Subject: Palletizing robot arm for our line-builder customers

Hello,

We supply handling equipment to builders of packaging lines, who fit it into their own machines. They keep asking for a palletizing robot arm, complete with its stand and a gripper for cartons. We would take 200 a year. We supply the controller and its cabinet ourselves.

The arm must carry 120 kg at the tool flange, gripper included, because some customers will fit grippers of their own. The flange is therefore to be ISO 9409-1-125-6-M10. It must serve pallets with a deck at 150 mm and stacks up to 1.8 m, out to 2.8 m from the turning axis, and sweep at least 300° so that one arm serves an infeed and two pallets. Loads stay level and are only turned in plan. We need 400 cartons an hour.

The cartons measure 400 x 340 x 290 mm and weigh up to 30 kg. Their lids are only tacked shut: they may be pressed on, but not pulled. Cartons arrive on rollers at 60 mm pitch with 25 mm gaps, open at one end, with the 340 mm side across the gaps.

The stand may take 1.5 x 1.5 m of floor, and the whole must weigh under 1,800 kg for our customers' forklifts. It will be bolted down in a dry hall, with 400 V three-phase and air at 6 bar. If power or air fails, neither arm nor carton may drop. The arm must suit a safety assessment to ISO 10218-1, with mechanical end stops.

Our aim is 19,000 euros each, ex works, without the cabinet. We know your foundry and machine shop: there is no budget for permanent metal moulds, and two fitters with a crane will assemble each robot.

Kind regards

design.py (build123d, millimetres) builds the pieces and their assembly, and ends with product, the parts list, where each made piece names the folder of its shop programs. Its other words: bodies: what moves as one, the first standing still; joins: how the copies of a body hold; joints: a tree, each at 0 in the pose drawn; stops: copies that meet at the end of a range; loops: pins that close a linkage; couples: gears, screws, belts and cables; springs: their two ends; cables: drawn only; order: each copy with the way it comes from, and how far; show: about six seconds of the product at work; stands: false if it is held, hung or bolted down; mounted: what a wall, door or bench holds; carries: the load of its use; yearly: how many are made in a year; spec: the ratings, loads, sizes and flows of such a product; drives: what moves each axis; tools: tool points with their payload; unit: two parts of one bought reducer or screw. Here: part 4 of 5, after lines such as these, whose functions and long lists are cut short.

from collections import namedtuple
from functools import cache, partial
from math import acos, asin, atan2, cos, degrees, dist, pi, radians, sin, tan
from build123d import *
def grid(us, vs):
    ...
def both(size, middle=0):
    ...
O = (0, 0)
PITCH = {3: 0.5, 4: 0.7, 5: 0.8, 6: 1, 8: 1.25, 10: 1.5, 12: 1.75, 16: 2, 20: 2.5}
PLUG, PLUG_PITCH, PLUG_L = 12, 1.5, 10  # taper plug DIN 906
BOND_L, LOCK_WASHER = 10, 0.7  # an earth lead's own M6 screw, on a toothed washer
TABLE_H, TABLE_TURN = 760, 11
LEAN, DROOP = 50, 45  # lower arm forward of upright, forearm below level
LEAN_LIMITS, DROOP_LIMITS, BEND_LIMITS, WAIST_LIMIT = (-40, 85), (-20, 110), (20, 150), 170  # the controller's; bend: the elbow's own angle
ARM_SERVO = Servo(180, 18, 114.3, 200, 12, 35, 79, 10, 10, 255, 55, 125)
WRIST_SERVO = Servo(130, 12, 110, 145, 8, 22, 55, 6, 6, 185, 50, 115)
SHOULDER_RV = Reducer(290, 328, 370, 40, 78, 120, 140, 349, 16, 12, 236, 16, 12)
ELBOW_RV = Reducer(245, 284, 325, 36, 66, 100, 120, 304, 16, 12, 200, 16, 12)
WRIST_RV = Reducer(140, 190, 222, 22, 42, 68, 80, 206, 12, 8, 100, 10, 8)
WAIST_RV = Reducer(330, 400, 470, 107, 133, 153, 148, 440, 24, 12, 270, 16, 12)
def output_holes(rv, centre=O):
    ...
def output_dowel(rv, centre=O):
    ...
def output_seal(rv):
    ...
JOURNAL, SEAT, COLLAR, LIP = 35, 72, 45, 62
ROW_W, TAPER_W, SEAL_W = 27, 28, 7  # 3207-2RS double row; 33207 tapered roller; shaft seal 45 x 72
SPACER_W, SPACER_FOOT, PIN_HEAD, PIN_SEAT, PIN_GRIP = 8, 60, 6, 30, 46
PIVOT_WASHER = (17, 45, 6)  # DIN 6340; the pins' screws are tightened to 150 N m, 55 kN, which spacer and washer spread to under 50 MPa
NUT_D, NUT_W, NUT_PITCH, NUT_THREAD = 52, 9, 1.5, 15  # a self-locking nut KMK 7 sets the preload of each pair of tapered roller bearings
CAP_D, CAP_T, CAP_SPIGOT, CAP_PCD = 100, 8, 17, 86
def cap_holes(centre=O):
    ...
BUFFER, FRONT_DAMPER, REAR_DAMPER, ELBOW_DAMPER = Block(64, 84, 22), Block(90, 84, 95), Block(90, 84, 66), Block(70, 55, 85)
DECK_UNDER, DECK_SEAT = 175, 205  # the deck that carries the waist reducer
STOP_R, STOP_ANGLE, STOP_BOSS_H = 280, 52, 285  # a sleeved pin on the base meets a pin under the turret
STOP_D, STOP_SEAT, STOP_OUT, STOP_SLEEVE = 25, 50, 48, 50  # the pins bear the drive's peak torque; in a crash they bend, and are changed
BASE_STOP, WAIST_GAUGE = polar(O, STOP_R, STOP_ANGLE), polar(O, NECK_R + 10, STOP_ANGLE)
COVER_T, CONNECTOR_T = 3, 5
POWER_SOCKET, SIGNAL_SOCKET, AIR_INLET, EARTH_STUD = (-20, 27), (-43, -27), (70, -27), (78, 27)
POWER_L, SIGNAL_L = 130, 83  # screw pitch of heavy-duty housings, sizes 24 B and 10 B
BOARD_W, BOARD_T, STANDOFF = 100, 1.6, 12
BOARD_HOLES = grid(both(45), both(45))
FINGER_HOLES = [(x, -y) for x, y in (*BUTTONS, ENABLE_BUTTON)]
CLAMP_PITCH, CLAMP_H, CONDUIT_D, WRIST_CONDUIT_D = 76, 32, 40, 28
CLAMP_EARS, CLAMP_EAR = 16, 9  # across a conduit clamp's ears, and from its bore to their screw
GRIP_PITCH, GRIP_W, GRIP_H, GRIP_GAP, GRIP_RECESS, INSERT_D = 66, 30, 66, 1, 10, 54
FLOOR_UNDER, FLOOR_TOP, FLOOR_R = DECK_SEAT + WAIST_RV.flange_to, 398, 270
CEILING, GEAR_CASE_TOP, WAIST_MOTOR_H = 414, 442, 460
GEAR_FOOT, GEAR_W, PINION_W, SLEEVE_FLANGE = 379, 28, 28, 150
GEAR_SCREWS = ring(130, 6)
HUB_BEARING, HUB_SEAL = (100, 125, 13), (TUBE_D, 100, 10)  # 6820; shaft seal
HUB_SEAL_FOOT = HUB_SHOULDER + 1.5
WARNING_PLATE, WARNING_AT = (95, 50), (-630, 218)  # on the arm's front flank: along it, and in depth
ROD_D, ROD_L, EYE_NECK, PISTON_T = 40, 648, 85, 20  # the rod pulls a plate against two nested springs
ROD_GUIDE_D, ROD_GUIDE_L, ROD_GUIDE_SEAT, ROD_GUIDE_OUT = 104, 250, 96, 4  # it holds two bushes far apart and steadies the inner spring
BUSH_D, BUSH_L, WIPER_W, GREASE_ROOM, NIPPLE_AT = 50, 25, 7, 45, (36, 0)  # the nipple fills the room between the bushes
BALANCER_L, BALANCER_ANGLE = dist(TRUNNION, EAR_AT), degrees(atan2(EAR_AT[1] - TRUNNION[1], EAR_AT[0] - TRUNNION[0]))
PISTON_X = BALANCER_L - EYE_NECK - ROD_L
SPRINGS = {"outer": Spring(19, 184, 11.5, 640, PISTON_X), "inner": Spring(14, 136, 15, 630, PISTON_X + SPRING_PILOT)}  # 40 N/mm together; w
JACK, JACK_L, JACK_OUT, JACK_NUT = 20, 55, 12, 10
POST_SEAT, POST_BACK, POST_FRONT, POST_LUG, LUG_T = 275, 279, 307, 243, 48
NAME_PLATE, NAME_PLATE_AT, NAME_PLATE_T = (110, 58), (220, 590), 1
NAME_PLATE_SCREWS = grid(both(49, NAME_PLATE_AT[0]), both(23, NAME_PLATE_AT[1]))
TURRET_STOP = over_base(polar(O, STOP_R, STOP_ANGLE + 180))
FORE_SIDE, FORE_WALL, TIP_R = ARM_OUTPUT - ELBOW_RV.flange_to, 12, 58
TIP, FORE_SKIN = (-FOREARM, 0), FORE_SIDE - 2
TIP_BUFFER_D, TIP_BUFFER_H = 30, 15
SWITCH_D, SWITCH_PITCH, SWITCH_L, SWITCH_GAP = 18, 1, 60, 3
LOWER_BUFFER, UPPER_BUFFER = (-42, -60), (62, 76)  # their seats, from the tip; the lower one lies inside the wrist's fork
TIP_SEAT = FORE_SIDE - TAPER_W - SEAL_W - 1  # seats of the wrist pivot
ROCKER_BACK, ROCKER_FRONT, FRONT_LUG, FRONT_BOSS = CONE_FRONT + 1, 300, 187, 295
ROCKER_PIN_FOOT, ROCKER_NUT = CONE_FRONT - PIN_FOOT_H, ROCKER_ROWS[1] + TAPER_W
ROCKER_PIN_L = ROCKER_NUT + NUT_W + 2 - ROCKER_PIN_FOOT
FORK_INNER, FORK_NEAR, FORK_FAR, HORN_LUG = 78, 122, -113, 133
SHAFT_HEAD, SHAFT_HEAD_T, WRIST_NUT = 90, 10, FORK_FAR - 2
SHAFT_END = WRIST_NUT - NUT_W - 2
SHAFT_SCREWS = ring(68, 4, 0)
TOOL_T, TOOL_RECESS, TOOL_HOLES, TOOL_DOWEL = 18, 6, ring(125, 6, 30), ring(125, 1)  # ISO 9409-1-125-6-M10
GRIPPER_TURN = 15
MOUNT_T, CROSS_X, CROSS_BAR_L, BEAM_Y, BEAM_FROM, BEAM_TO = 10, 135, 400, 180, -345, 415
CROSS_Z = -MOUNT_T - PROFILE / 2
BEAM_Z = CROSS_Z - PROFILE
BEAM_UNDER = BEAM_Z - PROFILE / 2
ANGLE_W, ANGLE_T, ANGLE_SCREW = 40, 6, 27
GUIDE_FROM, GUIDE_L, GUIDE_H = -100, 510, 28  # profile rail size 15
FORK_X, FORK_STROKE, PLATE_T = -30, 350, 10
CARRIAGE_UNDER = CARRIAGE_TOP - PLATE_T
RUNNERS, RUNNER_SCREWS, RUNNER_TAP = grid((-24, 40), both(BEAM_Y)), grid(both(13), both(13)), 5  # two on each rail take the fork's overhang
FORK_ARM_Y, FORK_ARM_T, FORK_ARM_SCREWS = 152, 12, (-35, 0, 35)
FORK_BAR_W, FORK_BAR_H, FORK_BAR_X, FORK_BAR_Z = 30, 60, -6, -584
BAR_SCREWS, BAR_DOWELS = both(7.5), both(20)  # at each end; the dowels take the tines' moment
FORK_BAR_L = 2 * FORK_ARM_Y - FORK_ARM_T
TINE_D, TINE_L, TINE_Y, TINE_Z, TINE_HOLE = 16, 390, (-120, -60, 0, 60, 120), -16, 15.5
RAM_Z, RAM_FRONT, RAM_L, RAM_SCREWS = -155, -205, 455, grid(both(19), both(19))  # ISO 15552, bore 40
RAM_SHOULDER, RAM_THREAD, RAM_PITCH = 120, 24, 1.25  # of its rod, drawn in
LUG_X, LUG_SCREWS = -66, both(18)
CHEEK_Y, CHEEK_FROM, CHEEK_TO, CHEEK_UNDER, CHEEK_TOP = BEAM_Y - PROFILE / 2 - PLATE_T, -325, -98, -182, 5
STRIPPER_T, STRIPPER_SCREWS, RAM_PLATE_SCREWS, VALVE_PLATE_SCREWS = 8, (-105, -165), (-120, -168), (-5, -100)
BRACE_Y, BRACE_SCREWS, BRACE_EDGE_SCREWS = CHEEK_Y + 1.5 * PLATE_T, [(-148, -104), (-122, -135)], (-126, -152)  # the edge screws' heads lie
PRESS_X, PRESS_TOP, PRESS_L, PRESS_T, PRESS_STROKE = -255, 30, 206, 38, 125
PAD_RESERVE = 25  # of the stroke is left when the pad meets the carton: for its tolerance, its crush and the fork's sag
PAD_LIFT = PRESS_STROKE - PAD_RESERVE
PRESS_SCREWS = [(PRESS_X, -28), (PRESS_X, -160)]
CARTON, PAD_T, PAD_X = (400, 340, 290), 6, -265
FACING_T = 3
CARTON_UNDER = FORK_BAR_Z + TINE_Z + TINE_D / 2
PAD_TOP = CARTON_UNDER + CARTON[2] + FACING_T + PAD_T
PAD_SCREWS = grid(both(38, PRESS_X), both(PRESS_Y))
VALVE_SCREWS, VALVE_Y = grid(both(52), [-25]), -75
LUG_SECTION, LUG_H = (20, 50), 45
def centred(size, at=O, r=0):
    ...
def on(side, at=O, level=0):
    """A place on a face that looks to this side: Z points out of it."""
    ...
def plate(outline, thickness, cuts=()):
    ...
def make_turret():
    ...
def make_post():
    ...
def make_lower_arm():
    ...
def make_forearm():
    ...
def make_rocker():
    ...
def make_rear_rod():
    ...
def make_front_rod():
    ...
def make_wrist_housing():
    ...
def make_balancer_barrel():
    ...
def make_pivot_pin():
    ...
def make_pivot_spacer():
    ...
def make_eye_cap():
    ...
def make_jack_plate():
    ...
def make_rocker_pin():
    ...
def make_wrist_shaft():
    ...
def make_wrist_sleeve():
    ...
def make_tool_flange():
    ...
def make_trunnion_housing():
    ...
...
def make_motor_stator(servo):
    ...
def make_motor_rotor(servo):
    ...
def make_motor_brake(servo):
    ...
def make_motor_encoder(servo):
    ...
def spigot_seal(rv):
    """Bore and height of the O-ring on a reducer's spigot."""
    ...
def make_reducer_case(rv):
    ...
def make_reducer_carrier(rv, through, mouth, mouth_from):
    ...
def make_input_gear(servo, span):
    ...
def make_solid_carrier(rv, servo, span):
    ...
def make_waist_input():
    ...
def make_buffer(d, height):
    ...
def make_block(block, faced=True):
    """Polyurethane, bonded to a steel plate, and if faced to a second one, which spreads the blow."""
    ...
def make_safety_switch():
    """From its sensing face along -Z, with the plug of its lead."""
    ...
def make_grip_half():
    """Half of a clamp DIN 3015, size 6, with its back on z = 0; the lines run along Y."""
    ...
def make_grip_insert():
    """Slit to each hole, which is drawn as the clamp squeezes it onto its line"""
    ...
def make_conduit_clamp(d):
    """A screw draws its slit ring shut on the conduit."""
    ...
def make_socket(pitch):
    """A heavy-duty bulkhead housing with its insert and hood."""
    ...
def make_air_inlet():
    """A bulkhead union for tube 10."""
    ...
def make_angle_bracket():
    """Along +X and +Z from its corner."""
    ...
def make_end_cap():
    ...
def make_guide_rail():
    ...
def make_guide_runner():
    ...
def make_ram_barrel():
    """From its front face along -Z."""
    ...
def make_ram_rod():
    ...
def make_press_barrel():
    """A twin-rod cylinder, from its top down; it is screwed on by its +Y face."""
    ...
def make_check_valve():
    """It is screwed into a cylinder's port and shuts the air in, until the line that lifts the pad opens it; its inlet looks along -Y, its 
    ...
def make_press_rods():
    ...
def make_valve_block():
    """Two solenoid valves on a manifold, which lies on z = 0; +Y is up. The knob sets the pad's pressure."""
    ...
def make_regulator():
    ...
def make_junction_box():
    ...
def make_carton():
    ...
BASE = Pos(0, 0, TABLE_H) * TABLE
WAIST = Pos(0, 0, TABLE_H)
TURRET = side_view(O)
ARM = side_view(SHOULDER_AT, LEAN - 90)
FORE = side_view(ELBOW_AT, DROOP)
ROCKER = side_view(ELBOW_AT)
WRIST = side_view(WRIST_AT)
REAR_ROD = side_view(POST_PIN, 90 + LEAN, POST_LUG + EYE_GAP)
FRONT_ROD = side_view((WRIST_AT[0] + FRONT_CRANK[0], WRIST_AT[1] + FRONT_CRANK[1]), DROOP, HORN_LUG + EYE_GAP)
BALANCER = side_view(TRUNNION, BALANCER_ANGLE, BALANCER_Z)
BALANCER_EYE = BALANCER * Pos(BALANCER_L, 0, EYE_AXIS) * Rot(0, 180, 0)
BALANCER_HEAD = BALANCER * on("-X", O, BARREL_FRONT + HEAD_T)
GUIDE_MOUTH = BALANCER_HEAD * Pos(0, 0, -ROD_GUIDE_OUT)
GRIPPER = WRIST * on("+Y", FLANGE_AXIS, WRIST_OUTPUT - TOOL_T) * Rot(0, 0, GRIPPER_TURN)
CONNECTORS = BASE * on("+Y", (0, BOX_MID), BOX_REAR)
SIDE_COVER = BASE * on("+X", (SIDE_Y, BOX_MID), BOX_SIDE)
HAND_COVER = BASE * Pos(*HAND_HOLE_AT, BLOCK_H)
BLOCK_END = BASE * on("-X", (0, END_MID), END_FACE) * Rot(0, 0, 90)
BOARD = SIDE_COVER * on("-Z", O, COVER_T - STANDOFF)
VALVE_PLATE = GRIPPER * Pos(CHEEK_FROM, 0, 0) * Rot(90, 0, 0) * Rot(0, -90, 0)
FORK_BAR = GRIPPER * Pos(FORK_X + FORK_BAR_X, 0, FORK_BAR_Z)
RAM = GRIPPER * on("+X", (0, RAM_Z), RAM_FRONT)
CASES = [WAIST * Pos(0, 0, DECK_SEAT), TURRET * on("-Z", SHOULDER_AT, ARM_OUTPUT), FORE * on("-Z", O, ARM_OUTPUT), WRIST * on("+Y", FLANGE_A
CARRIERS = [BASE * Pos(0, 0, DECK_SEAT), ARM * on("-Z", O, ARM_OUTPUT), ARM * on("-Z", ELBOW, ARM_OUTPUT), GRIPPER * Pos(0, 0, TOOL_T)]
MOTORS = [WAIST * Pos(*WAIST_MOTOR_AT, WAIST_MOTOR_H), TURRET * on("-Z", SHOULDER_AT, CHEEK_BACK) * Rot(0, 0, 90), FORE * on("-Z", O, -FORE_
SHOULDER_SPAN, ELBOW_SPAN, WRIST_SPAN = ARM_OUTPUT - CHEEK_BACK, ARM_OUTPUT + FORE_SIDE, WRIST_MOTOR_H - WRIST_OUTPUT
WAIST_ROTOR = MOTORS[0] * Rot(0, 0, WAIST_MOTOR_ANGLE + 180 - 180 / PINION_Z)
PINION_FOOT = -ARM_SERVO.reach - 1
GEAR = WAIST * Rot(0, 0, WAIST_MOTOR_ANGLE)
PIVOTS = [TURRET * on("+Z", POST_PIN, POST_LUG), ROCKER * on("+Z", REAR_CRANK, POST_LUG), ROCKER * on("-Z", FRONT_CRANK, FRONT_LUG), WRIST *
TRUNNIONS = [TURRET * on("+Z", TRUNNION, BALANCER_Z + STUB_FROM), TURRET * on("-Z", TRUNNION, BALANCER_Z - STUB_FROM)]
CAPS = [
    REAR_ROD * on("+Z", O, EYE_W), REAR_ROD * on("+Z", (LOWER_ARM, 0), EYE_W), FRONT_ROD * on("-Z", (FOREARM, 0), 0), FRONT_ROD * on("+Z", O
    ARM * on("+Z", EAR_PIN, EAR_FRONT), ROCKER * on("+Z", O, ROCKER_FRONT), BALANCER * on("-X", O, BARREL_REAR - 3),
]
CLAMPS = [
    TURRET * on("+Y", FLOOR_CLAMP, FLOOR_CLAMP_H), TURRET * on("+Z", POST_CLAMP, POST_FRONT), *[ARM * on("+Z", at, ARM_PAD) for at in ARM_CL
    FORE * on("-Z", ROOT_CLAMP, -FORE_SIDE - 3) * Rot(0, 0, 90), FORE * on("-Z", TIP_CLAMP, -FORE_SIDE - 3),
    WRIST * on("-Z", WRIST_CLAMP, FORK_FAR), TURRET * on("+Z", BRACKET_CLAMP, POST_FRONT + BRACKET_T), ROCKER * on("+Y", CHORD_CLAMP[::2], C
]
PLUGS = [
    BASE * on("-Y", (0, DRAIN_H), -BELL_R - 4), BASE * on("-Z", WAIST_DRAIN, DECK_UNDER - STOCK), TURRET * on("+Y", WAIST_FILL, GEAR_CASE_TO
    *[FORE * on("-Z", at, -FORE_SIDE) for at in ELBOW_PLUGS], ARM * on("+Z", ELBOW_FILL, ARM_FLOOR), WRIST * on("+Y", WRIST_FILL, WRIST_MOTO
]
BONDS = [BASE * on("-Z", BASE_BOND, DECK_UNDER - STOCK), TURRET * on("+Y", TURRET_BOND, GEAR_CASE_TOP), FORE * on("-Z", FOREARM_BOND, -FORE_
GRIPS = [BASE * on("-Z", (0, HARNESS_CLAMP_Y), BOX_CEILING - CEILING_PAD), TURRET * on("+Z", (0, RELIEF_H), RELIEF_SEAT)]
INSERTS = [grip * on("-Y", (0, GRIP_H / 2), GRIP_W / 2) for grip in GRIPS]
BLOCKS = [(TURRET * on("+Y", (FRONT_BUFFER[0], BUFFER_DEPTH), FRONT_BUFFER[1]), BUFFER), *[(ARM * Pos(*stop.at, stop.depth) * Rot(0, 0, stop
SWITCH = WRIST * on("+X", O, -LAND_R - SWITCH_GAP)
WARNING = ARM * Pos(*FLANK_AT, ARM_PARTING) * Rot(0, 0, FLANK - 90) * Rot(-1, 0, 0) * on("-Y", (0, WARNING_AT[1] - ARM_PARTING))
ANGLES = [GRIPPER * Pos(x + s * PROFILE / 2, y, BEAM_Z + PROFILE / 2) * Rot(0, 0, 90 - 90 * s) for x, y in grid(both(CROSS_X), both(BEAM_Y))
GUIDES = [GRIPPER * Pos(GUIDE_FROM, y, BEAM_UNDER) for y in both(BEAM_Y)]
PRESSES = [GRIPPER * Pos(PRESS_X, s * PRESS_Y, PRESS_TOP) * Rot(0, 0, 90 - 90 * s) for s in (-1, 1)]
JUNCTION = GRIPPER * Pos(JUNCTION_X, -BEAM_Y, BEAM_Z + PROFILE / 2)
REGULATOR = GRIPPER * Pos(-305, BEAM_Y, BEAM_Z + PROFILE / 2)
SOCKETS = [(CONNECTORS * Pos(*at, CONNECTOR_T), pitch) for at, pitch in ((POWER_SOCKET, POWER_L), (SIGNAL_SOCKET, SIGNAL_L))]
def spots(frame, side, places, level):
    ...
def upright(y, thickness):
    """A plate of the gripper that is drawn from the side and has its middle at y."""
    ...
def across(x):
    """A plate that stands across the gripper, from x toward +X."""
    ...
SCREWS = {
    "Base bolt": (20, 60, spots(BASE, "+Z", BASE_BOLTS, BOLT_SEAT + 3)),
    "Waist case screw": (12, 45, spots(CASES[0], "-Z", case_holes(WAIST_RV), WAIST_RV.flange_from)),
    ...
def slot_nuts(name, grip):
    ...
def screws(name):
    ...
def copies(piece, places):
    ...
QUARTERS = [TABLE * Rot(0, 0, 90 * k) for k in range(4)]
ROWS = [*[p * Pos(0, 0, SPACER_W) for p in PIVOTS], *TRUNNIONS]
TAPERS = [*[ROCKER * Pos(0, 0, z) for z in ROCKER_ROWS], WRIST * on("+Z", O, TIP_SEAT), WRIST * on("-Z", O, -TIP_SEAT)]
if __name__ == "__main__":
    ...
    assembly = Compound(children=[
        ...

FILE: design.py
        *copies(make_plug(), PLUGS),  # Plug
        *copies(make_stop_pin(), [BASE * Pos(*BASE_STOP, STOP_BOSS_H - STOP_SEAT), TURRET * on("-Y", TURRET_STOP, FLOOR_UNDER + STOP_SEAT)]),  # Stop pin
        BASE * Pos(*BASE_STOP, STOP_BOSS_H) * make_ring(STOP_D - 0.4, STOP_SLEEVE, STOP_OUT - 3),  # Stop sleeve-1
        CONNECTORS * make_connector_plate(),  # Connector plate-1
        SOCKETS[0][0] * make_socket(POWER_L),  # Power socket-1
        SOCKETS[1][0] * make_socket(SIGNAL_L),  # Signal socket-1
        *screws("Socket screw"),  # Socket screw
        CONNECTORS * Pos(*AIR_INLET, CONNECTOR_T) * make_air_inlet(),  # Air inlet-1
        CONNECTORS * on("-Z", AIR_INLET, 0) * make_nut(24, 16, 8),  # Air inlet nut-1
        *screws("Earth screw"),  # Earth screw
        *copies(make_ring(6.4, 11, LOCK_WASHER), [*BONDS, CONNECTORS * Pos(*EARTH_STUD, CONNECTOR_T)]),  # Earth washer
        CONNECTORS * Pos(*EARTH_STUD, CONNECTOR_T + LOCK_WASHER) * make_nut(10, 6, 5.2),  # Earth nut-1
        *screws("Bonding screw"),  # Bonding screw
        SIDE_COVER * make_side_cover(),  # Side cover-1
        *copies(make_membrane(), spots(SIDE_COVER, "+Z", FINGER_HOLES, 0)),  # Membrane
        *copies(make_ring(3, 4.2, STANDOFF), spots(SIDE_COVER, "-Z", BOARD_HOLES, COVER_T)),  # Standoff
        BOARD * make_service_board(),  # Service board-1
        *screws("Board screw"),  # Board screw
        HAND_COVER * make_hand_hole_cover(),  # Hand hole cover-1
        *screws("Cover screw"),  # Cover screw
        BLOCK_END * make_end_cover(),  # End cover-1
        *screws("End cover screw"),  # End cover screw

        CASES[0] * make_reducer_case(WAIST_RV),  # Waist reducer case-1
        CARRIERS[0] * make_reducer_carrier(WAIST_RV, 84, 112, 55),  # Waist reducer carrier-1
        GEAR * Pos(0, 0, DECK_SEAT) * make_waist_input(),  # Waist reducer input-1
        CASES[0] * Pos(0, 0, spigot_seal(WAIST_RV)[1]) * make_o_ring(spigot_seal(WAIST_RV)[0]),  # Waist case ring-1
        CARRIERS[0] * Pos(0, 0, 1.15) * make_o_ring(output_seal(WAIST_RV)),  # Waist output ring-1
        *screws("Waist case screw"),  # Waist case screw
        *screws("Waist output screw"),  # Waist output screw
        GEAR * Pos(0, 0, GEAR_FOOT) * make_centre_gear(),  # Centre gear-1
        *copies(make_countersunk_screw(8, 40), spots(GEAR, "+Z", GEAR_SCREWS, GEAR_FOOT + GEAR_W)),  # Centre gear screw
        WAIST * Pos(0, 0, CEILING) * race(*HUB_BEARING, -1),  # Gear bearing inner-1
        WAIST * Pos(0, 0, CEILING) * race(*HUB_BEARING, 1),  # Gear bearing outer-1
        WAIST * on("-Z", O, HUB_SEAL_FOOT + HUB_SEAL[2]) * make_shaft_seal(*HUB_SEAL),  # Tube seal-1
        WAIST_ROTOR * Pos(0, 0, PINION_FOOT) * make_waist_pinion(),  # Waist pinion-1
        WAIST_ROTOR * Pos(0, 0, PINION_FOOT - 5) * make_pinion_washer(),  # Pinion washer-1
        *screws("Pinion screw"),  # Pinion screw
        *copies(make_motor_stator(ARM_SERVO), MOTORS[:3]),  # Arm motor stator
        *copies(make_motor_rotor(ARM_SERVO), [WAIST_ROTOR, *MOTORS[1:3]]),  # Arm motor rotor
        *copies(make_motor_brake(ARM_SERVO), MOTORS[:3]),  # Arm motor brake
        *copies(make_motor_encoder(ARM_SERVO), MOTORS[:3]),  # Arm motor encoder
        *copies(make_o_ring(ARM_SERVO.seal), [m * Pos(0, 0, 1.15) for m in MOTORS[:3]]),  # Arm motor ring
        *screws("Arm motor screw"),  # Arm motor screw

        TURRET * make_turret(),  # Turret-1
        BLOCKS[0][0] * make_block(BUFFER, False),  # Buffer-1
        TURRET * make_post(),  # Post-1
        *screws("Post screw"),  # Post screw
        TURRET * Pos(0, 0, POST_FRONT) * make_name_plate(),  # Name plate-1
        *copies(make_button_screw(3, 6), spots(TURRET, "+Z", NAME_PLATE_SCREWS, POST_FRONT + NAME_PLATE_T)),  # Name plate screw
        CASES[1] * make_reducer_case(SHOULDER_RV),  # Shoulder reducer case-1
        CARRIERS[1] * make_solid_carrier(SHOULDER_RV, ARM_SERVO, SHOULDER_SPAN),  # Shoulder reducer carrier-1
        MOTORS[1] * make_input_gear(ARM_SERVO, SHOULDER_SPAN),  # Shoulder reducer input-1
        CASES[1] * Pos(0, 0, spigot_seal(SHOULDER_RV)[1]) * make_o_ring(spigot_seal(SHOULDER_RV)[0]),  # Shoulder case ring-1
        CARRIERS[1] * Pos(0, 0, 1.15) * make_o_ring(output_seal(SHOULDER_RV)),  # Shoulder output ring-1
        *screws("Shoulder case screw"),  # Shoulder case screw
        *screws("Shoulder input screw"),  # Shoulder input screw
        ARM * make_lower_arm(),  # Lower arm-1
        *copies(make_ring(17, 30, 3), [place * Pos(0, 0, -3) for place in SCREWS["Arm output screw"][2]]),  # Arm washer
        *screws("Arm output screw"),  # Arm output screw
        BLOCKS[1][0] * make_block(FRONT_DAMPER),  # Front damper-1
        BLOCKS[2][0] * make_block(REAR_DAMPER),  # Rear damper-1
        *copies(make_block(ELBOW_DAMPER), [frame for frame, _ in BLOCKS[3:]]),  # Elbow damper
        *screws("Buffer screw"),  # Buffer screw
        WARNING * plate(centred(WARNING_PLATE, r=3), 0.8),  # Warning plate-1

        BALANCER * make_balancer_barrel(),  # Balancer barrel-1
        BALANCER_HEAD * make_balancer_head(),  # Balancer head-1
        GUIDE_MOUTH * make_rod_guide(),  # Rod guide-1
        *copies(make_rod_bush(), [GUIDE_MOUTH * Pos(0, 0, z) for z in (WIPER_W, ROD_GUIDE_L - BUSH_L)]),  # Rod bush

        GUIDE_MOUTH * on("-Z", O, WIPER_W) * make_shaft_seal(ROD_D, BUSH_D, WIPER_W),  # Rod wiper-1
        GUIDE_MOUTH * on("-Z", NIPPLE_AT) * make_grease_nipple(),  # Grease nipple-1
        *screws("Balancer head screw"),  # Balancer head screw
        BALANCER * on("+X", O, PISTON_X) * make_balancer_rod(),  # Balancer rod-1
        BALANCER * on("+X", O, PISTON_X - PISTON_T) * make_spring_plate(),  # Spring plate-1
        BALANCER * on("-X", O, PISTON_X - PISTON_T) * make_hex_screw(20, 55),  # Spring plate screw-1
        BALANCER * on("+X", O, SPRINGS["outer"].start) * make_outer_spring(),  # Outer spring-1
        BALANCER * on("+X", O, SPRINGS["inner"].start) * make_inner_spring(),  # Inner spring-1
        BALANCER * on("+X", O, BALANCER_L - EYE_NECK + 26) * make_stud(20, 60),  # Eye stud-1
        BALANCER_EYE * make_balancer_eye(),  # Balancer eye-1
        *copies(make_trunnion_housing(), TRUNNIONS),  # Trunnion housing
        *screws("Trunnion screw"),  # Trunnion screw

        FORE * make_forearm(),  # Forearm-1
        *copies(make_buffer(TIP_BUFFER_D, TIP_BUFFER_H), [FORE * on("-X", (y, 0), TIP[0] + x) for x, y in (LOWER_BUFFER, UPPER_BUFFER)]),  # Tip buffer
        CASES[2] * make_reducer_case(ELBOW_RV),  # Elbow reducer case-1
        CARRIERS[2] * make_solid_carrier(ELBOW_RV, ARM_SERVO, ELBOW_SPAN),  # Elbow reducer carrier-1
        MOTORS[2] * make_input_gear(ARM_SERVO, ELBOW_SPAN),  # Elbow reducer input-1
        CASES[2] * Pos(0, 0, spigot_seal(ELBOW_RV)[1]) * make_o_ring(spigot_seal(ELBOW_RV)[0]),  # Elbow case ring-1
        CARRIERS[2] * Pos(0, 0, 1.15) * make_o_ring(output_seal(ELBOW_RV)),  # Elbow output ring-1
        *screws("Elbow case screw"),  # Elbow case screw
        *screws("Elbow input screw"),  # Elbow input screw

        ROCKER * make_rocker(),  # Rocker-1
        ROCKER * Pos(0, 0, ROCKER_PIN_FOOT) * make_rocker_pin(),  # Rocker pin-1
        *screws("Rocker screw"),  # Rocker screw
        REAR_ROD * make_rear_rod(),  # Rear rod-1
        FRONT_ROD * make_front_rod(),  # Front rod-1
        *copies(make_pivot_pin(), [p * Pos(0, 0, 2 - PIN_SEAT) for p in PIVOTS]),  # Pivot pin
        *copies(make_pivot_spacer(), PIVOTS),  # Pivot spacer
        *copies(make_ring(*PIVOT_WASHER), [p * on("-Z", O, -PIN_GRIP) for p in PIVOTS]),  # Pivot washer
        *screws("Pivot screw"),  # Pivot screw
        *copies(race(JOURNAL, SEAT, ROW_W, -1), ROWS),  # Eye bearing inner
        *copies(race(JOURNAL, SEAT, ROW_W, 1), ROWS),  # Eye bearing outer
        *copies(race(JOURNAL, SEAT, TAPER_W, -1), TAPERS),  # Roller bearing inner
        *copies(race(JOURNAL, SEAT, TAPER_W, 1), TAPERS),  # Roller bearing outer
        *copies(make_bearing_nut(), [ROCKER * on("+Z", O, ROCKER_NUT), WRIST * on("-Z", O, WRIST_NUT)]),  # Bearing nut
        *copies(make_shaft_seal(COLLAR, SEAT, SEAL_W), [ROCKER * Pos(0, 0, ROCKER_BACK), WRIST * on("-Z", O, FORE_SIDE), WRIST * on("+Z", O, -FORE_SIDE)]),  # Pivot seal
        *copies(make_eye_cap(), [c * Pos(0, 0, -CAP_SPIGOT) for c in CAPS[:7]]),  # Eye cap
        CAPS[7] * Pos(0, 0, -CAP_SPIGOT) * make_jack_plate(),  # Jack plate-1
        CAPS[7] * Pos(0, 0, CAP_T + JACK_OUT) * make_set_screw(JACK, JACK_L),  # Jack screw-1
        CAPS[7] * Pos(0, 0, CAP_T) * make_nut(1.5 * JACK, JACK, JACK_NUT),  # Jack nut-1
        *copies(make_countersunk_screw(5, 16), [p for c in CAPS for p in spots(c, "+Z", cap_holes(), CAP_T)]),  # Cap screw

        WRIST * make_wrist_housing(),  # Wrist housing-1
        SWITCH * make_safety_switch(),  # Safety switch-1
        WRIST * Pos(0, 0, SHAFT_END) * make_wrist_shaft(),  # Wrist shaft-1
        *copies(make_countersunk_screw(6, 22), spots(WRIST, "+Z", SHAFT_SCREWS, FORK_NEAR)),  # Shaft screw
        WRIST * on("-Z", O, -TIP_SEAT - TAPER_W) * make_wrist_sleeve(),  # Wrist sleeve-1
        MOTORS[3] * make_motor_stator(WRIST_SERVO),  # Wrist motor stator-1
        MOTORS[3] * make_motor_rotor(WRIST_SERVO),  # Wrist motor rotor-1
        MOTORS[3] * make_motor_brake(WRIST_SERVO),  # Wrist motor brake-1
        MOTORS[3] * make_motor_encoder(WRIST_SERVO),  # Wrist motor encoder-1
        MOTORS[3] * Pos(0, 0, 1.15) * make_o_ring(WRIST_SERVO.seal),  # Wrist motor ring-1
        *screws("Wrist motor screw"),  # Wrist motor screw
        CASES[3] * make_reducer_case(WRIST_RV),  # Wrist reducer case-1
        CARRIERS[3] * make_solid_carrier(WRIST_RV, WRIST_SERVO, WRIST_SPAN),  # Wrist reducer carrier-1
        MOTORS[3] * make_input_gear(WRIST_SERVO, WRIST_SPAN),  # Wrist reducer input-1
        CASES[3] * Pos(0, 0, spigot_seal(WRIST_RV)[1]) * make_o_ring(spigot_seal(WRIST_RV)[0]),  # Wrist case ring-1
        CARRIERS[3] * Pos(0, 0, 1.15) * make_o_ring(output_seal(WRIST_RV)),  # Wrist output ring-1
        *screws("Wrist case screw"),  # Wrist case screw
        *screws("Wrist input screw"),  # Wrist input screw
        GRIPPER * make_tool_flange(),  # Tool flange-1
        CARRIERS[3] * Pos(*output_dowel(WRIST_RV)[0], -7) * make_pin(8, 20),  # Flange dowel-1
        *screws("Tool flange screw"),  # Tool flange screw

        TURRET * Pos(0, 0, POST_FRONT) * make_conduit_bracket(),  # Conduit bracket-1
        *copies(make_conduit_clamp(CONDUIT_D), CLAMPS[:5] + CLAMPS[7:]),  # Conduit clamp
        *copies(make_conduit_clamp(WRIST_CONDUIT_D), CLAMPS[5:7]),  # Wrist conduit clamp
        *screws("Clamp screw"),  # Clamp screw
        *screws("Short clamp screw"),  # Short clamp screw
        *screws("Ring screw"),  # Ring screw
        *copies(make_grip_half(), [p for grip in GRIPS for p in (grip, grip * on("-Z", O, GRIP_H))]),  # Harness clamp
        *copies(make_grip_insert(), INSERTS),  # Harness insert
        *screws("Harness screw"),  # Harness screw

        GRIPPER * Pos(0, 0, -MOUNT_T) * make_mount_plate(),  # Mount plate-1
        GRIPPER * Pos(*TOOL_DOWEL[0], -9) * make_pin(10, 18),  # Tool dowel-1
        *screws("Gripper bolt"),  # Gripper bolt
        *copies(make_cross_bar(), spots(GRIPPER, "+Y", grid(both(CROSS_X), [CROSS_Z]), -CROSS_BAR_L / 2)),  # Cross bar
        *copies(make_gripper_beam(), spots(GRIPPER, "+X", grid(both(BEAM_Y), [BEAM_Z]), BEAM_FROM)),  # Gripper beam
        *copies(make_end_cap(), [*[p for s, k in (("-Y", -1), ("+Y", 1)) for p in spots(GRIPPER, s, grid(both(CROSS_X), [CROSS_Z]), k * CROSS_BAR_L / 2)], *spots(GRIPPER, "+X", grid(both(BEAM_Y), [BEAM_Z]), BEAM_TO)]),  # End cap
        *copies(make_angle_bracket(), ANGLES),  # Angle bracket
        *screws("Angle screw"),  # Angle screw
        *screws("Frame screw"),  # Frame screw
        *copies(make_slot_nut(8), slot_nuts("Angle screw", ANGLE_T) + slot_nuts("Frame screw", PLATE_T)),  # Slot nut
        *copies(make_guide_rail(), GUIDES),  # Guide rail
        *screws("Guide screw"),  # Guide screw
        *copies(make_slot_nut(4), slot_nuts("Guide screw", 9.7)),  # Small slot nut
        *copies(make_guide_runner(), [GRIPPER * Pos(FORK_X + x, y, BEAM_UNDER) for x, y in RUNNERS]),  # Guide runner
        GRIPPER * Pos(FORK_X, 0, CARRIAGE_UNDER) * make_carriage(),  # Carriage-1
        *screws("Runner screw"),  # Runner screw
        *copies(make_fork_arm(), [upright(y, FORK_ARM_T) * Pos(FORK_X, 0) for y in both(FORK_ARM_Y)]),  # Fork arm
        FORK_BAR * make_fork_bar(),  # Fork bar-1
        *copies(make_pin(8, 24), [p for s, k in (("-Y", -1), ("+Y", 1)) for p in spots(FORK_BAR, s, grid([0], BAR_DOWELS), k * (FORK_BAR_L / 2 - 12))]),  # Fork dowel
        *copies(make_tine(), spots(FORK_BAR, "-X", grid(TINE_Y, [TINE_Z]), FORK_BAR_W / 2)),  # Tine
        GRIPPER * Pos(LUG_X, 0, CARRIAGE_UNDER) * make_ram_lug(),  # Ram lug-1
        *screws("Fork screw"),  # Fork screw
        *copies(make_gripper_cheek(), [upright(y, PLATE_T) for y in both(CHEEK_Y + PLATE_T / 2)]),  # Gripper cheek
        across(RAM_FRONT) * make_ram_plate(),  # Ram plate-1
        across(CHEEK_TO) * make_stripper(),  # Stripper-1
        *copies(make_stripper_brace(), [upright(y, PLATE_T) for y in both(BRACE_Y)]),  # Stripper brace
        *screws("Brace screw"),  # Brace screw
        VALVE_PLATE * make_valve_plate(),  # Valve plate-1
        *screws("Cheek screw"),  # Cheek screw
        *screws("Plate screw"),  # Plate screw
        RAM * make_ram_barrel(),  # Fork cylinder barrel-1
        RAM * make_ram_rod(),  # Fork cylinder rod-1
        GRIPPER * on("-X", (0, RAM_Z), LUG_X - LUG_SECTION[0] / 2) * make_nut(18, 12, 6),  # Ram nut-1
        *screws("Ram screw"),  # Ram screw
        *copies(make_press_barrel(), PRESSES),  # Pad cylinder barrel
        *copies(make_press_rods(), PRESSES),  # Pad cylinder rods
        *copies(make_check_valve(), PRESSES),  # Pad check valve
        GRIPPER * Pos(0, 0, PAD_TOP - PAD_T) * make_press_pad(),  # Press pad-1
        *copies(make_countersunk_screw(6, 16), spots(GRIPPER, "-Z", PAD_SCREWS, PAD_TOP - PAD_T)),  # Pad screw
        GRIPPER * Pos(0, 0, PAD_TOP - PAD_T - FACING_T) * make_pad_facing(),  # Pad facing-1
        VALVE_PLATE * Pos(VALVE_Y, 0, STRIPPER_T) * make_valve_block(),  # Valve block-1
        *screws("Valve screw"),  # Valve screw
        REGULATOR * make_regulator(),  # Regulator-1
        JUNCTION * make_junction_box(),  # Junction box-1
        GRIPPER * Pos(CHEEK_TO - CARTON[0] / 2, 0, CARTON_UNDER) * make_carton(),  # Carton-1
    ])


# ======== The product


def named(name, *numbers):
    return [f"{name}-{n}" for n in numbers]


def span(name, first, last):
    return named(name, *range(first, last + 1))


def every(name):
    return span(name, 1, len(SCREWS[name][2]))


def one(*names):
    return [f"{name}-1" for name in names]


def point(frame, *at):
    return [round(v, 3) for v in (frame * Pos(*at)).position]


def heading(frame, *way):
    return [round(a - b, 5) for a, b in zip((frame * Pos(*way)).position, frame.position)]


def opposite(way):
    return [-v for v in way]


def made(name, material, finish, **more):
    return {name: {"folder": name.lower().replace(" ", "_"), "material": material, "finish": finish, **more}}


def bought(name, sold_as, finish=None, **more):
    return {name: {"bought": sold_as, **({"finish": finish} if finish else {}), **more}}


def threads(d, places, z0, z1, male=False, pitch=None):
    return [{"male": male, "d": d, "pitch": pitch or PITCH[d], "from": [*at, z0], "to": [*at, z1]} for at in places]


def servo_pieces(name, servo, sold_as, grams):
    return {
        **bought(f"{name} stator", sold_as, "black paint", material="steel", grams=grams[0]),
        **bought(f"{name} rotor", sold_as, "steel", material="steel", grams=grams[1], threads=threads(servo.end_screw, [O], -servo.reach, 24 - servo.reach)),
        **bought(f"{name} brake", sold_as, "blackened steel", material="steel", grams=grams[2]),
        **bought(f"{name} encoder", sold_as, "black plastic", grams=grams[3]),
        **bought(f"{name} ring", f"ORING {servo.seal}x3"),
    }


def reducer_pieces(axis, rv, sold_as, grams, input_threads=()):
    return {
        **bought(f"{axis} reducer case", sold_as, ORANGE, material="steel", grams=grams[0]),
        **bought(f"{axis} reducer carrier", sold_as, "steel", material="steel", grams=grams[1], threads=threads(rv.output_screw, output_holes(rv), 0, 2 * rv.output_screw)),
        **bought(f"{axis} reducer input", sold_as, "steel", material="steel", grams=grams[2], threads=list(input_threads)),
        **bought(f"{axis} case ring", f"ORING {spigot_seal(rv)[0]:g}x3"),
        **bought(f"{axis} output ring", f"ORING {output_seal(rv)}x3"),
    }


def bearing_pieces(name, sold_as, grams):
    return {**bought(f"{name} inner", sold_as, "steel", material="steel", grams=0.45 * grams), **bought(f"{name} outer", sold_as, "steel", material="steel", grams=0.55 * grams)}


def motor(n, *parts):
    return [f"Arm motor {part}-{n}" if n < 4 else f"Wrist motor {part}-1" for part in parts]


def motor_case(n):
    return [*motor(n, "stator", "brake", "encoder", "ring"), *(span("Arm motor screw", 4 * n - 3, 4 * n) if n < 4 else every("Wrist motor screw"))]


def reducer_case(axis):
    return [*one(f"{axis} reducer case", f"{axis} case ring"), *every(f"{axis} case screw")]


def pivot(n):
    return [f"{name}-{n}" for name in ("Pivot pin", "Pivot spacer", "Pivot washer", "Pivot screw", "Eye bearing inner")]


def cap(n):
    return [f"Eye cap-{n}" if n < 8 else "Jack plate-1", *span("Cap screw", 4 * n - 3, 4 * n)]


def eye(n):
    return [f"Eye bearing outer-{n}", *cap(n)]


def bond(n):
    return [f"Earth washer-{n}", f"Bonding screw-{n}"]


def clamp(n):
    body = f"Wrist conduit clamp-{n - 5}" if n in (6, 7) else f"Conduit clamp-{n if n < 6 else n - 2}"
    first = 2 * min(n, 8) - 1
    return [body, *(every("Short clamp screw") if n == 8 else named("Clamp screw", first, first + 1)), f"Ring screw-{n}"]


def grip(n):
    return [f"Harness clamp-{2 * n - 1}", f"Harness insert-{n}", f"Harness clamp-{2 * n}", *named("Harness screw", 2 * n - 1, 2 * n)]


def block(n):
    return [[*one("Buffer", "Front damper", "Rear damper"), *named("Elbow damper", 1, 2)][n - 1], *named("Buffer screw", 2 * n - 1, 2 * n)]


def ear_thread(d):
    return [{"male": False, "d": 4, "pitch": PITCH[4], **{end: [0, y, CLAMP_H + d / 2 + CLAMP_EAR] for end, y in (("from", -1.5), ("to", -CLAMP_EARS / 2))}}]


ORANGE, PALE, ALUMINIUM = "#e8741a paint", "#b4bfc0 paint", "aluminium"
PAINTED = ("Waist case screw", "Shoulder case screw", "Elbow case screw", "Wrist case screw", "Arm output screw", "Trunnion screw", "Balancer head screw", "Pivot screw", "End cover screw")
PIECES = {}
for entry in [
    *[made(name, "mild steel S235", PALE) for name in ("Table foot", "Table leg", "Table rail", "Table cross beam", "Gusset", "Table top")],
    made("Post", "cast iron", ORANGE),
    *[made(name, "ductile iron", ORANGE) for name in ("Base", "Turret", "Balancer barrel")],
    *[made(name, "aluminium A356", ORANGE) for name in ("Lower arm", "Forearm", "Rocker", "Rear rod", "Front rod", "Wrist housing")],  # heat treated to T6
    *[made(name, "alloy steel 42CrMo4", "blackened steel") for name in ("Pivot pin", "Stop pin")],
    made("Rocker pin", "alloy steel 42CrMo4", "blackened steel", threads=threads(JOURNAL, [O], ROCKER_PIN_L, ROCKER_PIN_L - NUT_THREAD, True, NUT_PITCH)),
    made("Wrist shaft", "alloy steel 42CrMo4", ORANGE, threads=threads(JOURNAL, [O], 0, NUT_THREAD, True, NUT_PITCH)),
    *[made(name, "steel C45", "blackened steel") for name in ("Pivot spacer", "Wrist sleeve", "Pinion washer", "Spring plate", "Tool flange")],
    *[made(name, "steel C45", ORANGE) for name in ("Trunnion housing", "Jack plate")],
    *[made(name, "structural steel S355", ORANGE) for name in ("Balancer head", "Balancer eye")],
    *[made(name, "case-hardening steel 16MnCr5", "steel") for name in ("Centre gear", "Waist pinion")],
    made("Cable tube", "structural steel S355", "blackened steel"),
    *[made(name, "aluminium 6061-T6", ORANGE) for name in ("Eye cap", "Rod guide")],
    made("Rod bush", "phosphor bronze", "bronze"),
    *[made(name, "hardened shaft steel", "chrome") for name in ("Balancer rod", "Tine")],
    *[made(name, "spring steel", "blackened steel") for name in ("Outer spring", "Inner spring")],
    made("Connector plate", "mild steel S235", "zinc steel"),
    *[made(name, "mild steel S235", "black paint") for name in ("Side cover", "Hand hole cover")],
    made("End cover", "mild steel S235", ORANGE),
    made("Name plate", "aluminium 5052-H32", ALUMINIUM),
    made("Conduit bracket", "mild steel S235", "zinc steel"),
    made("Service board", "FR4", "green plastic"),
    made("Mount plate", "aluminium 6061-T6", "black paint"),
    *[made(name, "aluminium 6063-T6", ALUMINIUM) for name in ("Cross bar", "Gripper beam")],
    *[made(name, "aluminium 6061-T6", ALUMINIUM) for name in ("Carriage", "Fork arm", "Fork bar", "Gripper cheek", "Ram plate", "Stripper", "Stripper brace", "Valve plate", "Press pad")],
    made("Pad facing", "rubber NR", "#d8d4c8 plastic"),
    made("Ram lug", "aluminium 6061-T6", ALUMINIUM, threads=[{"male": False, "d": 12, "pitch": RAM_PITCH, **{end: [x, 0, RAM_Z - CARRIAGE_UNDER] for end, x in zip(("from", "to"), both(LUG_SECTION[0] / 2))}}]),
    servo_pieces("Arm motor", ARM_SERVO, "AC servo motor 180 flange 400 V 5.5 kW 21 A 35 N m 1500 rpm (3000 at most) with thermal protector, 24 V 25 W brake of 72 N m and absolute encoder", (16000, 6500, 3700, 800)),
    servo_pieces("Wrist motor", WRIST_SERVO, "AC servo motor 130 flange 400 V 1.5 kW 4.7 A 7.2 N m 2000 rpm (3000 at most) with thermal protector, 24 V 10 W brake of 19 N m and absolute encoder", (5400, 2000, 1500, 400)),
    reducer_pieces("Waist", WAIST_RV, "hollow cycloidal reducer RV-320C, ratio 35.61", (31000, 45000, 3500), threads(8, GEAR_SCREWS, GEAR_FOOT + 3 - DECK_SEAT, GEAR_FOOT - 13 - DECK_SEAT)),
    reducer_pieces("Shoulder", SHOULDER_RV, "cycloidal reducer RV-450E, ratio 171", (22000, 43000, 1400)),
    reducer_pieces("Elbow", ELBOW_RV, "cycloidal reducer RV-320E, ratio 141", (15000, 28200, 1100)),
    reducer_pieces("Wrist", WRIST_RV, "cycloidal reducer RV-80E, ratio 81", (5500, 7200, 400)),
    bearing_pieces("Gear bearing", "ball bearing 6820, 100 x 125 x 13", 310),
    bearing_pieces("Eye bearing", "double row angular contact ball bearing 3207-2RS, 35 x 72 x 27", 440),
    bearing_pieces("Roller bearing", "tapered roller bearing 33207, 35 x 72 x 28", 530),
    bought("Tube seal", "radial shaft seal 80 x 100 x 10", "black rubber", material="rubber NBR", grams=40),
    bought("Pivot seal", "radial shaft seal 45 x 72 x 7", "black rubber", material="rubber NBR", grams=25),
    bought("Rod wiper", "rod wiper 40 x 50 x 7 in a steel case", "black rubber", material="rubber NBR", grams=12),
    bought("Grease nipple", "grease nipple DIN 71412 A M6", "zinc steel", material="steel", grams=3, threads=threads(6, [O], 0, -5.5, True)),
    bought("Bearing nut", "self-locking slotted nut KMK 7, M35 x 1.5", "steel", material="steel", grams=60, threads=threads(JOURNAL, [O], 0, NUT_W, pitch=NUT_PITCH)),
    bought("Pivot washer", "hardened washer DIN 6340 for M16, 17 x 45 x 6", ORANGE, material="steel", grams=62),
    bought("Buffer", "polyurethane block buffer {} x {} x {}, 90 Shore A, on a steel plate".format(*BUFFER), "#e6dcc0 plastic", material="TPU", grams=340),
    *[
        bought(name, "polyurethane block buffer {} x {} x {}, 90 Shore A, between steel plates, {} J".format(*size, joules), "black plastic", material="TPU", grams=grams)
        for name, size, joules, grams in (("Front damper", FRONT_DAMPER, 1750, 1400), ("Rear damper", REAR_DAMPER, 1100, 1150), ("Elbow damper", ELBOW_DAMPER, 720, 650))
    ],
    bought("Safety switch", "inductive safety switch M18 x 1, 5 mm on all metals, 24 V, two outputs, with keyed plug", "nickel", material="brass", grams=60, threads=threads(SWITCH_D, [O], 0, 12 - SWITCH_L, True, SWITCH_PITCH)),
    bought("Warning plate", "self-adhesive aluminium warning plate 95 x 50", ALUMINIUM, material="aluminium", grams=10),
    bought("Harness clamp", "half of a clamp DIN 3015-1, size 6, for 54", "black plastic", material="PA6", grams=35),
    bought("Harness insert", "slit multi-hole cable insert 54 x 30", "black rubber", material="rubber NBR", grams=55),
    bought("Tip buffer", "polyurethane buffer 30 x 15 with M8 stud", "#e6dcc0 plastic", material="TPU", grams=25, threads=threads(8, [O], 0, -14, True)),
    bought("Stop sleeve", "polyurethane bush 25 x 50 x 45, 90 Shore A", "#e6dcc0 plastic", material="TPU", grams=62),
    bought("Membrane", "membrane grommet for hole 16 in sheet 3", "black rubber", material="rubber EPDM", grams=1),
    bought("Conduit clamp", "slit conduit clamp 40", "black plastic", material="PA6", grams=60, threads=ear_thread(CONDUIT_D)),
    bought("Wrist conduit clamp", "slit conduit clamp 28", "black plastic", material="PA6", grams=50, threads=ear_thread(WRIST_CONDUIT_D)),
    bought("Power socket", "modular heavy-duty connector 24 B, 9 poles 1000 V 70 A and 12 poles 400 V 16 A + PE, keyed, with hood", "grey paint", grams=720),
    bought("Signal socket", "heavy-duty connector 10 B, 42 poles 250 V 10 A + PE, keyed, with hood", "grey paint", grams=330),
    bought("Air inlet", "bulkhead push-in union for tube 10, M16 x 1.5", "nickel", material="brass", grams=45, threads=threads(16, [O], 0, -20, True, 1.5)),
    bought("Air inlet nut", "ISO4035 M16x1.5"),
    bought("Earth nut", "ISO4032 M6"),
    bought("Earth washer", "toothed lock washer DIN 6798 A for M6", "zinc steel", material="steel", grams=0.4),
    bought("Standoff", f"STANDOFF M3x{STANDOFF}"),
    bought("Plug", "hexagon socket taper plug DIN 906 M12 x 1.5", "zinc steel", material="steel", grams=7, threads=threads(PLUG, [O], 0, -PLUG_L, True, PLUG_PITCH)),
    bought("Grommet", "open grommet for bore 70", "black rubber", material="rubber NBR", grams=15),
    bought("Base washer", "ISO7089 M20"),
    bought("Arm washer", "ISO7089 M16", ORANGE),  # 300 HV; their screws are tightened to 250 N m
    bought("Ram nut", "ISO4035 M12x1.25"),
    bought("Fork dowel", "ISO2338 8x24"),
    bought("Dowel", "ISO2338 12x30"),
    bought("Flange dowel", "ISO2338 8x20"),
    bought("Tool dowel", "ISO2338 10x18"),
    bought("Spring plate screw", "ISO4017 M20x55", "blackened steel"),  # class 10.9
    bought("Jack screw", f"ISO4026 M{JACK}x{JACK_L}", ORANGE),
    bought("Jack nut", f"ISO4035 M{JACK}", ORANGE),
    bought("Eye stud", "ROD M20x60"),
    bought("Cap screw", "ISO10642 M5x16", ORANGE),
    bought("Shaft screw", "ISO10642 M6x22", ORANGE),
    bought("Centre gear screw", "ISO10642 M8x40"),
    bought("Pad screw", "ISO10642 M6x16"),
    bought("Name plate screw", "ISO7380 M3x6"),
    *[bought(name, f"ISO4762 M{d}x{length}", ORANGE if name in PAINTED else "blackened steel") for name, (d, length, _) in SCREWS.items()],  # class 12.9, tightened by torque
    bought("End cap", "end cap for profile 40 x 40", "black plastic", material="PA6", grams=7),
    bought("Angle bracket", "die-cast angle bracket 40 x 40 for slot 8", ALUMINIUM, material="aluminium", grams=55),
    bought("Slot nut", "slot nut M8 for slot 8", "zinc steel", material="steel", grams=6, threads=threads(8, [O], 0, -6)),
    bought("Small slot nut", "slot nut M4 for slot 8", "zinc steel", material="steel", grams=7, threads=threads(4, [O], 0, -6)),
    bought("Guide rail", "profile rail for linear ball guide size 15, 510 long", "steel", material="steel", grams=700),
    bought("Guide runner", "runner block for linear ball guide size 15", "steel", material="steel", grams=180, threads=threads(4, RUNNER_SCREWS, -GUIDE_H, RUNNER_TAP - GUIDE_H)),
    bought("Fork cylinder barrel", "pneumatic cylinder ISO 15552, bore 40, stroke 350, rod extended by 90, with cushions and two reed switches", ALUMINIUM, grams=1500, threads=threads(6, RAM_SCREWS, 0, -16)),
    bought("Fork cylinder rod", "pneumatic cylinder ISO 15552, bore 40, stroke 350, rod extended by 90, with cushions and two reed switches", "chrome", material="steel", grams=900, threads=threads(12, [O], RAM_SHOULDER, RAM_SHOULDER + RAM_THREAD, True, RAM_PITCH)),
    bought("Pad cylinder barrel", "twin-rod pneumatic cylinder, bore 32, stroke 125, with reed switch", ALUMINIUM, grams=1200, threads=[{"male": False, "d": 6, "pitch": 1, "from": [0, PRESS_T / 2, z - PRESS_TOP], "to": [0, PRESS_T / 2 - 12, z - PRESS_TOP]} for _, z in PRESS_SCREWS] + threads(5, [O], 0, -7)),
    bought("Pad check valve", "pilot-operated check valve M5 for tube 6, pilot tube 4, 10 bar", "nickel", material="brass", grams=22, threads=threads(5, [O], 0, -4, True)),
    bought("Pad cylinder rods", "twin-rod pneumatic cylinder, bore 32, stroke 125, with reed switch", "blackened steel", material="steel", grams=600, threads=threads(6, grid(both(38), [0]), PAD_TOP - PRESS_TOP, PAD_TOP - PRESS_TOP + 12)),
    bought("Valve block", "manifold with two 5/2 double solenoid valves 24 V 3 W, exhaust throttles and one sandwich regulator", "#c9cfdc plastic", grams=700),
    bought("Regulator", "air pressure regulator G1/4 with a non-return valve at its inlet and pressure switch 24 V", "#16233f plastic", grams=280),
    bought("Junction box", "junction box IP65 135 x 80 x 62 with terminals for 24 V", "grey plastic", grams=300),
    bought("Carton", "carton 400 x 340 x 290", "#a07862 paint", material="card", grams=15000, prop=True),
]:
    PIECES.update(entry)

BODIES = {
    "ground": one("Base", "Waist reducer carrier"),
    "turret": [
        *one("Turret", "Post", "Name plate", "Tube seal", "Gear bearing outer", "Conduit bracket"), *span("Name plate screw", 1, 4), *block(1), *grip(2), "Stop pin-2",
        *reducer_case("Waist"), *reducer_case("Shoulder"), *motor_case(1), *motor_case(2), *pivot(1),
        *every("Post screw"), *every("Trunnion screw"), *named("Trunnion housing", 1, 2), *named("Eye bearing outer", 6, 7), *named("Dowel", 6, 7), *named("Plug", 3, 4), *bond(2), *clamp(1), *clamp(2), *clamp(8), *named("Clamp screw", 17, 18),
    ],
    "centre gear": [*one("Centre gear", "Waist reducer input", "Gear bearing inner"), *span("Centre gear screw", 1, 6)],
    "waist rotor": [*motor(1, "rotor"), *one("Waist pinion", "Pinion washer", "Pinion screw")],
    "shoulder rotor": [*motor(2, "rotor"), *one("Shoulder reducer input", "Shoulder input screw")],
    "lower arm": [
        *one("Lower arm", "Shoulder reducer carrier", "Shoulder output ring", "Elbow reducer carrier", "Elbow output ring", "Rocker pin", "Rocker screw"), *every("Arm output screw"), *span("Arm washer", 1, 24), *named("Dowel", 4, 5),
        *pivot(5), *cap(6), "Bearing nut-1", *named("Roller bearing inner", 1, 2), *named("Plug", 5, 8), *clamp(3), *clamp(4), *[c for n in range(2, 6) for c in block(n)], "Warning plate-1",
    ],
    "balancer": [*one("Balancer barrel", "Balancer head", "Rod guide", "Rod wiper", "Grease nipple", "Outer spring", "Inner spring", "Jack screw", "Jack nut"), *named("Rod bush", 1, 2), *every("Balancer head screw"), *named("Eye bearing inner", 6, 7), *cap(8)],
    "balancer rod": [*one("Balancer rod", "Spring plate", "Spring plate screw", "Eye stud", "Balancer eye"), *eye(5)],
    "forearm": ["Forearm-1", *named("Tip buffer", 1, 2), *reducer_case("Elbow"), *motor_case(3), *named("Roller bearing outer", 3, 4), *named("Pivot seal", 2, 3), *named("Plug", 6, 7), *bond(3), *clamp(5), *clamp(6)],
    "elbow rotor": [*motor(3, "rotor"), *one("Elbow reducer input", "Elbow input screw")],
    "rocker": [*one("Rocker", "Pivot seal"), *named("Roller bearing outer", 1, 2), *pivot(2), *pivot(3), *cap(7), *clamp(9)],
    "rear rod": ["Rear rod-1", *eye(1), *eye(2)],
    "front rod": ["Front rod-1", *eye(3), *eye(4)],
    "wrist": [*one("Wrist housing", "Wrist shaft", "Wrist sleeve", "Safety switch"), *span("Shaft screw", 1, 4), "Bearing nut-2", *named("Roller bearing inner", 3, 4), *pivot(4), *reducer_case("Wrist"), *motor_case(4), "Plug-9", *bond(4), *clamp(7)],
    "wrist rotor": [*motor(4, "rotor"), *one("Wrist reducer input", "Wrist input screw")],

    "gripper": [
        *one("Tool flange", "Wrist reducer carrier", "Wrist output ring", "Flange dowel", "Tool dowel", "Mount plate", "Ram plate", "Stripper", "Valve plate", "Fork cylinder barrel", "Valve block", "Regulator", "Junction box"), "Plug-10",
        *[c for name in ("Cross bar", "Gripper beam", "Guide rail", "Gripper cheek", "Stripper brace", "Pad cylinder barrel", "Pad check valve") for c in named(name, 1, 2)], *span("End cap", 1, 6), *span("Angle bracket", 1, 8), *span("Slot nut", 1, 24), *span("Small slot nut", 1, 22),
        *[c for name in ("Tool flange screw", "Gripper bolt", "Frame screw", "Angle screw", "Guide screw", "Cheek screw", "Ram screw", "Plate screw", "Brace screw", "Valve screw") for c in every(name)],
    ],
    "fork": [*one("Carriage", "Fork bar", "Ram lug", "Ram nut", "Fork cylinder rod"), *span("Guide runner", 1, 4), *named("Fork arm", 1, 2), *span("Fork dowel", 1, 4), *span("Tine", 1, 5), *every("Runner screw"), *every("Fork screw")],
    "pad": [*one("Press pad", "Pad facing"), *named("Pad cylinder rods", 1, 2), *span("Pad screw", 1, 4)],
    "carton": ["Carton-1"],
}

UP, DOWN, NEAR, FAR = [0, 0, 1], [0, 0, -1], [0, -1, 0], [0, 1, 0]


def hinge(name, carrier, moves, frame, axis=NEAR, **more):
    return {"name": name, "type": "hinge", "on": carrier, "moves": moves, "at": point(frame, 0, 0, 0), "axis": axis, **more}


def slide(name, carrier, moves, frame, axis, travel, **more):
    return {"name": name, "type": "slide", "on": carrier, "moves": moves, "at": point(frame, 0, 0, 0), "axis": axis, "range": travel, **more}


# Ranges count from the pose as drawn. As in every palletizer, axes 2 and 3 limit each other: the controller also holds shoulder + elbow within
# DROOP_RANGE, so that the forearm stays within DROOP_LIMITS at every lean. Buffers stand behind both ends of waist, lean, bend and droop.
BEND = 90 + DROOP - LEAN
SHOULDER_RANGE, ELBOW_RANGE, DROOP_RANGE = [[limit - drawn for limit in limits] for limits, drawn in ((LEAN_LIMITS, LEAN), (BEND_LIMITS, BEND), (DROOP_LIMITS, DROOP))]
WAIST_ZERO, WAIST_STOP = 90 + TABLE_TURN, round(2 * degrees(acos((STOP_D + STOP_SLEEVE) / (4 * STOP_R))), 2)
JOINTS = [
    hinge("waist", "ground", "turret", CASES[0], UP, range=list(both(WAIST_LIMIT, WAIST_ZERO))),
    hinge("centre gear", "turret", "centre gear", GEAR * Pos(0, 0, CEILING), UP),
    hinge("waist rotor", "turret", "waist rotor", MOTORS[0], UP),
    hinge("shoulder", "turret", "lower arm", CASES[1], range=SHOULDER_RANGE, after={"elbow": DROOP_RANGE[0] - SHOULDER_RANGE[0]}),  # with the elbow bent so far, the droop's limits leave the shoulder its whole range
    hinge("shoulder rotor", "turret", "shoulder rotor", MOTORS[1]),
    hinge("elbow", "lower arm", "forearm", CASES[2], range=ELBOW_RANGE),
    hinge("elbow rotor", "forearm", "elbow rotor", MOTORS[2]),
    # these six go as far as shoulder and elbow take them
    hinge("rocker", "lower arm", "rocker", TAPERS[0], range=opposite(SHOULDER_RANGE)[::-1]),
    hinge("rear rod", "turret", "rear rod", ROWS[0], range=SHOULDER_RANGE),
    hinge("front rod", "rocker", "front rod", ROWS[2], range=DROOP_RANGE),
    hinge("wrist pivot", "forearm", "wrist", WRIST, range=opposite(DROOP_RANGE)[::-1]),
    hinge("balancer", "turret", "balancer", BALANCER, range=[-3, 37]),
    slide("balancer rod", "balancer", "balancer rod", BALANCER_HEAD, heading(BALANCER, 1, 0, 0), [-115, 175]),
    hinge("flange", "wrist", "gripper", CASES[3], UP, range=[-360 - GRIPPER_TURN, 360 - GRIPPER_TURN]),
    hinge("wrist rotor", "wrist", "wrist rotor", MOTORS[3], UP),
    slide("fork", "gripper", "fork", GUIDES[0], heading(GRIPPER, 1, 0, 0), [0, FORK_STROKE]),
    slide("pad", "gripper", "pad", PRESSES[0], UP, [-PAD_RESERVE, PAD_LIFT]),
    slide("carton", "gripper", "carton", GRIPPER * Pos(CHEEK_TO, 0, FORK_BAR_Z), DOWN, [0, 400], loose=True, after={"fork": FORK_STROKE}),  # it lies on the tines, and drops when they have gone
]


def put(names, way=None, travel=100, **more):
    return {"put": [names] if isinstance(names, str) else names, **({"from": way, "travel": travel} if way else {}), **more}


def aside(name, steps, way, travel):
    """A group that is built on the bench and then put in place."""
    return [{"group": name, "steps": steps}, put(f"@{name}", way, travel)]


def bearing(name, n):
    return [f"{name} inner-{n}", f"{name} outer-{n}"]


def reducer_steps(axis, out, back):
    return [put(one(f"{axis} reducer case", f"{axis} reducer carrier", f"{axis} reducer input")), put(f"{axis} case ring-1", back, 200), put(f"{axis} output ring-1", out, 30)]


def motor_steps(n, out):
    return [put(motor(n, "stator", "rotor", "brake", "encoder")), put(motor(n, "ring"), out, 100)]


def cap_steps(n):
    way = heading(CAPS[n - 1], 0, 0, 1)
    return [put(cap(n)[0], way, 60), put(cap(n)[1:], way, 40)]


def eye_steps(n):
    return [put(bearing("Eye bearing", n), heading(PIVOTS[n - 1], 0, 0, 1), 70), put(f"Pivot spacer-{n}", heading(PIVOTS[n - 1], 0, 0, -1), 30)]


def pivot_steps(n):
    way = heading(PIVOTS[n - 1], 0, 0, 1)
    return [put(f"Pivot pin-{n}", way, 100), put(f"Pivot washer-{n}", opposite(way), 70), put(f"Pivot screw-{n}", opposite(way), 110), *cap_steps(n)]


def clamp_steps(n):
    way = heading(CLAMPS[n - 1], 0, 0, 1)
    return [put(clamp(n)[0], way, 40), put(clamp(n)[1:3], way, 40), put(clamp(n)[3], heading(CLAMPS[n - 1], 0, 1, 0), 20)]


def grip_steps(n):
    way = heading(GRIPS[n - 1], 0, 0, 1)
    return [*[put(name, way, 60) for name in grip(n)[:3]], put(grip(n)[3:], way, 70)]


def block_steps(n):
    frame, size = BLOCKS[n - 1]
    return [put(block(n)[0], heading(frame, 0, 0, 1), 20), put(block(n)[1:], heading(frame, 0, 0, 1), size.height + 20)]


def plug_steps(*numbers):
    return [put(f"Plug-{n}", heading(PLUGS[n - 1], 0, 0, 1), 30) for n in numbers]


def bond_steps(n):
    return [put(name, heading(BONDS[n - 1], 0, 0, 1), 30) for name in bond(n)]


OUT, REAR, SIDE = heading(BALANCER, 1, 0, 0), heading(BASE, 0, 1, 0), heading(BASE, 1, 0, 0)
GX, GY = heading(GRIPPER, 1, 0, 0), heading(GRIPPER, 0, 1, 0)
ORDER = [
    # table
    put(span("Table foot", 1, 4)), put(span("Table leg", 1, 4), UP), put(span("Table rail", 1, 4), UP, 200), put(span("Table cross beam", 1, 2), UP, 200),
    *[put(span("Gusset", 2 * k + 1, 2 * k + 2), heading(q, 0, 1, 0), 120) for k, q in enumerate(QUARTERS)], put("Table top-1", UP), put(named("Dowel", 1, 2), UP, 40),
    # waist: turret, reducer and base are joined upside down; each grease room is filled through its plugs once its motor is on
    *aside("foot", [
        put("Turret-1"), put("Tube seal-1", DOWN, 150), put("Stop pin-2", DOWN, 60), *plug_steps(3, 4), *bond_steps(2), *clamp_steps(1),
        *aside("waist reducer", [*reducer_steps("Waist", DOWN, UP), put("Centre gear-1", UP, 40), put(span("Centre gear screw", 1, 6), UP, 50), put(bearing("Gear bearing", 1), UP, 30), put("Dowel-3", DOWN, 40)], DOWN, 150),
        put(every("Waist case screw"), DOWN, 70),
        *aside("base", [put("Base-1"), put("Cable tube-1", UP, 120), put("Stop pin-1", UP, 60), put("Stop sleeve-1", UP, 60), put("Grommet-1", DOWN, 30), *plug_steps(1, 2), *bond_steps(1), *grip_steps(1)], DOWN, 280),
        put(every("Waist output screw"), DOWN, 260), put("Grommet-2", UP, 30), *grip_steps(2),  # the waist's lines are laid in with these clamps
    ], UP, 100),
    *[put(named(name, *numbers), path=[[0, 0, 62], heading(BASE, 0, way * 450, 0)]) for name in ("Base washer", "Base bolt") for numbers, way in (((1, 3, 5, 7), -1), ((2, 4, 6, 8), 1))],
    *aside("waist motor", [*motor_steps(1, DOWN), put("Waist pinion-1", DOWN), put("Pinion washer-1", DOWN, 20), put("Pinion screw-1", DOWN, 40)], UP, 150), put(span("Arm motor screw", 1, 4), UP, 300),
    # shoulder and balancer; the spring pack is closed in a press, and its eye is pinned with the arm upright and the rod run out by the jack screw, which is then drawn back and locked
    *block_steps(1),
    *aside("shoulder reducer", [*reducer_steps("Shoulder", NEAR, FAR), put("Dowel-4", NEAR, 40)], NEAR, 260), put(every("Shoulder case screw"), NEAR, 110),
    *aside("shoulder motor", motor_steps(2, NEAR), FAR, 120), put(span("Arm motor screw", 5, 8), FAR, 330), put("Shoulder input screw-1", NEAR, 200),
    *aside("far trunnion", [put("Trunnion housing-2"), put(bearing("Eye bearing", 7), NEAR, 40)], FAR, 60), put(span("Trunnion screw", 5, 8), FAR, 40),
    *aside("balancer", [
        put("Balancer barrel-1"),
        *aside("spring pack", [
            put("Balancer rod-1"), put("Spring plate-1", opposite(OUT), 30), put("Spring plate screw-1", opposite(OUT), 70), put("Inner spring-1", OUT, 700), put("Outer spring-1", OUT, 700),
            *aside("head", [put("Balancer head-1"), put("Rod guide-1", opposite(OUT), 60), put("Rod bush-1", OUT, 40), put("Rod bush-2", opposite(OUT), 40), put(one("Rod wiper", "Grease nipple"), OUT, 20)], OUT, 400),
            put("Eye stud-1", OUT, 60),
            *aside("eye", [put("Balancer eye-1"), *eye_steps(5)], OUT, 50),
        ], OUT, 580),
        put(every("Balancer head screw"), OUT, 90), *cap_steps(8), put("Jack screw-1", opposite(OUT), 60), put("Jack nut-1", opposite(OUT), 20),
    ], NEAR, 300),
    put(named("Dowel", 6, 7), NEAR, 40), put("Post-1", NEAR, 150), put(every("Post screw"), NEAR, 70), put("Name plate-1", NEAR, 20), put(span("Name plate screw", 1, 4), NEAR, 20),
    *aside("near trunnion", [put("Trunnion housing-1"), put(bearing("Eye bearing", 6), FAR, 40)], NEAR, 60), put(span("Trunnion screw", 1, 4), NEAR, 40),
    *aside("lower arm", [put("Lower arm-1"), *[step for n in range(2, 6) for step in block_steps(n)], put("Warning plate-1", heading(WARNING, 0, 0, 1), 10)], NEAR, 300),
    put(span("Arm washer", 1, 12), NEAR, 160), put(span("Arm output screw", 1, 12), NEAR, 220), *plug_steps(5, 8), *pivot_steps(5), *cap_steps(6),
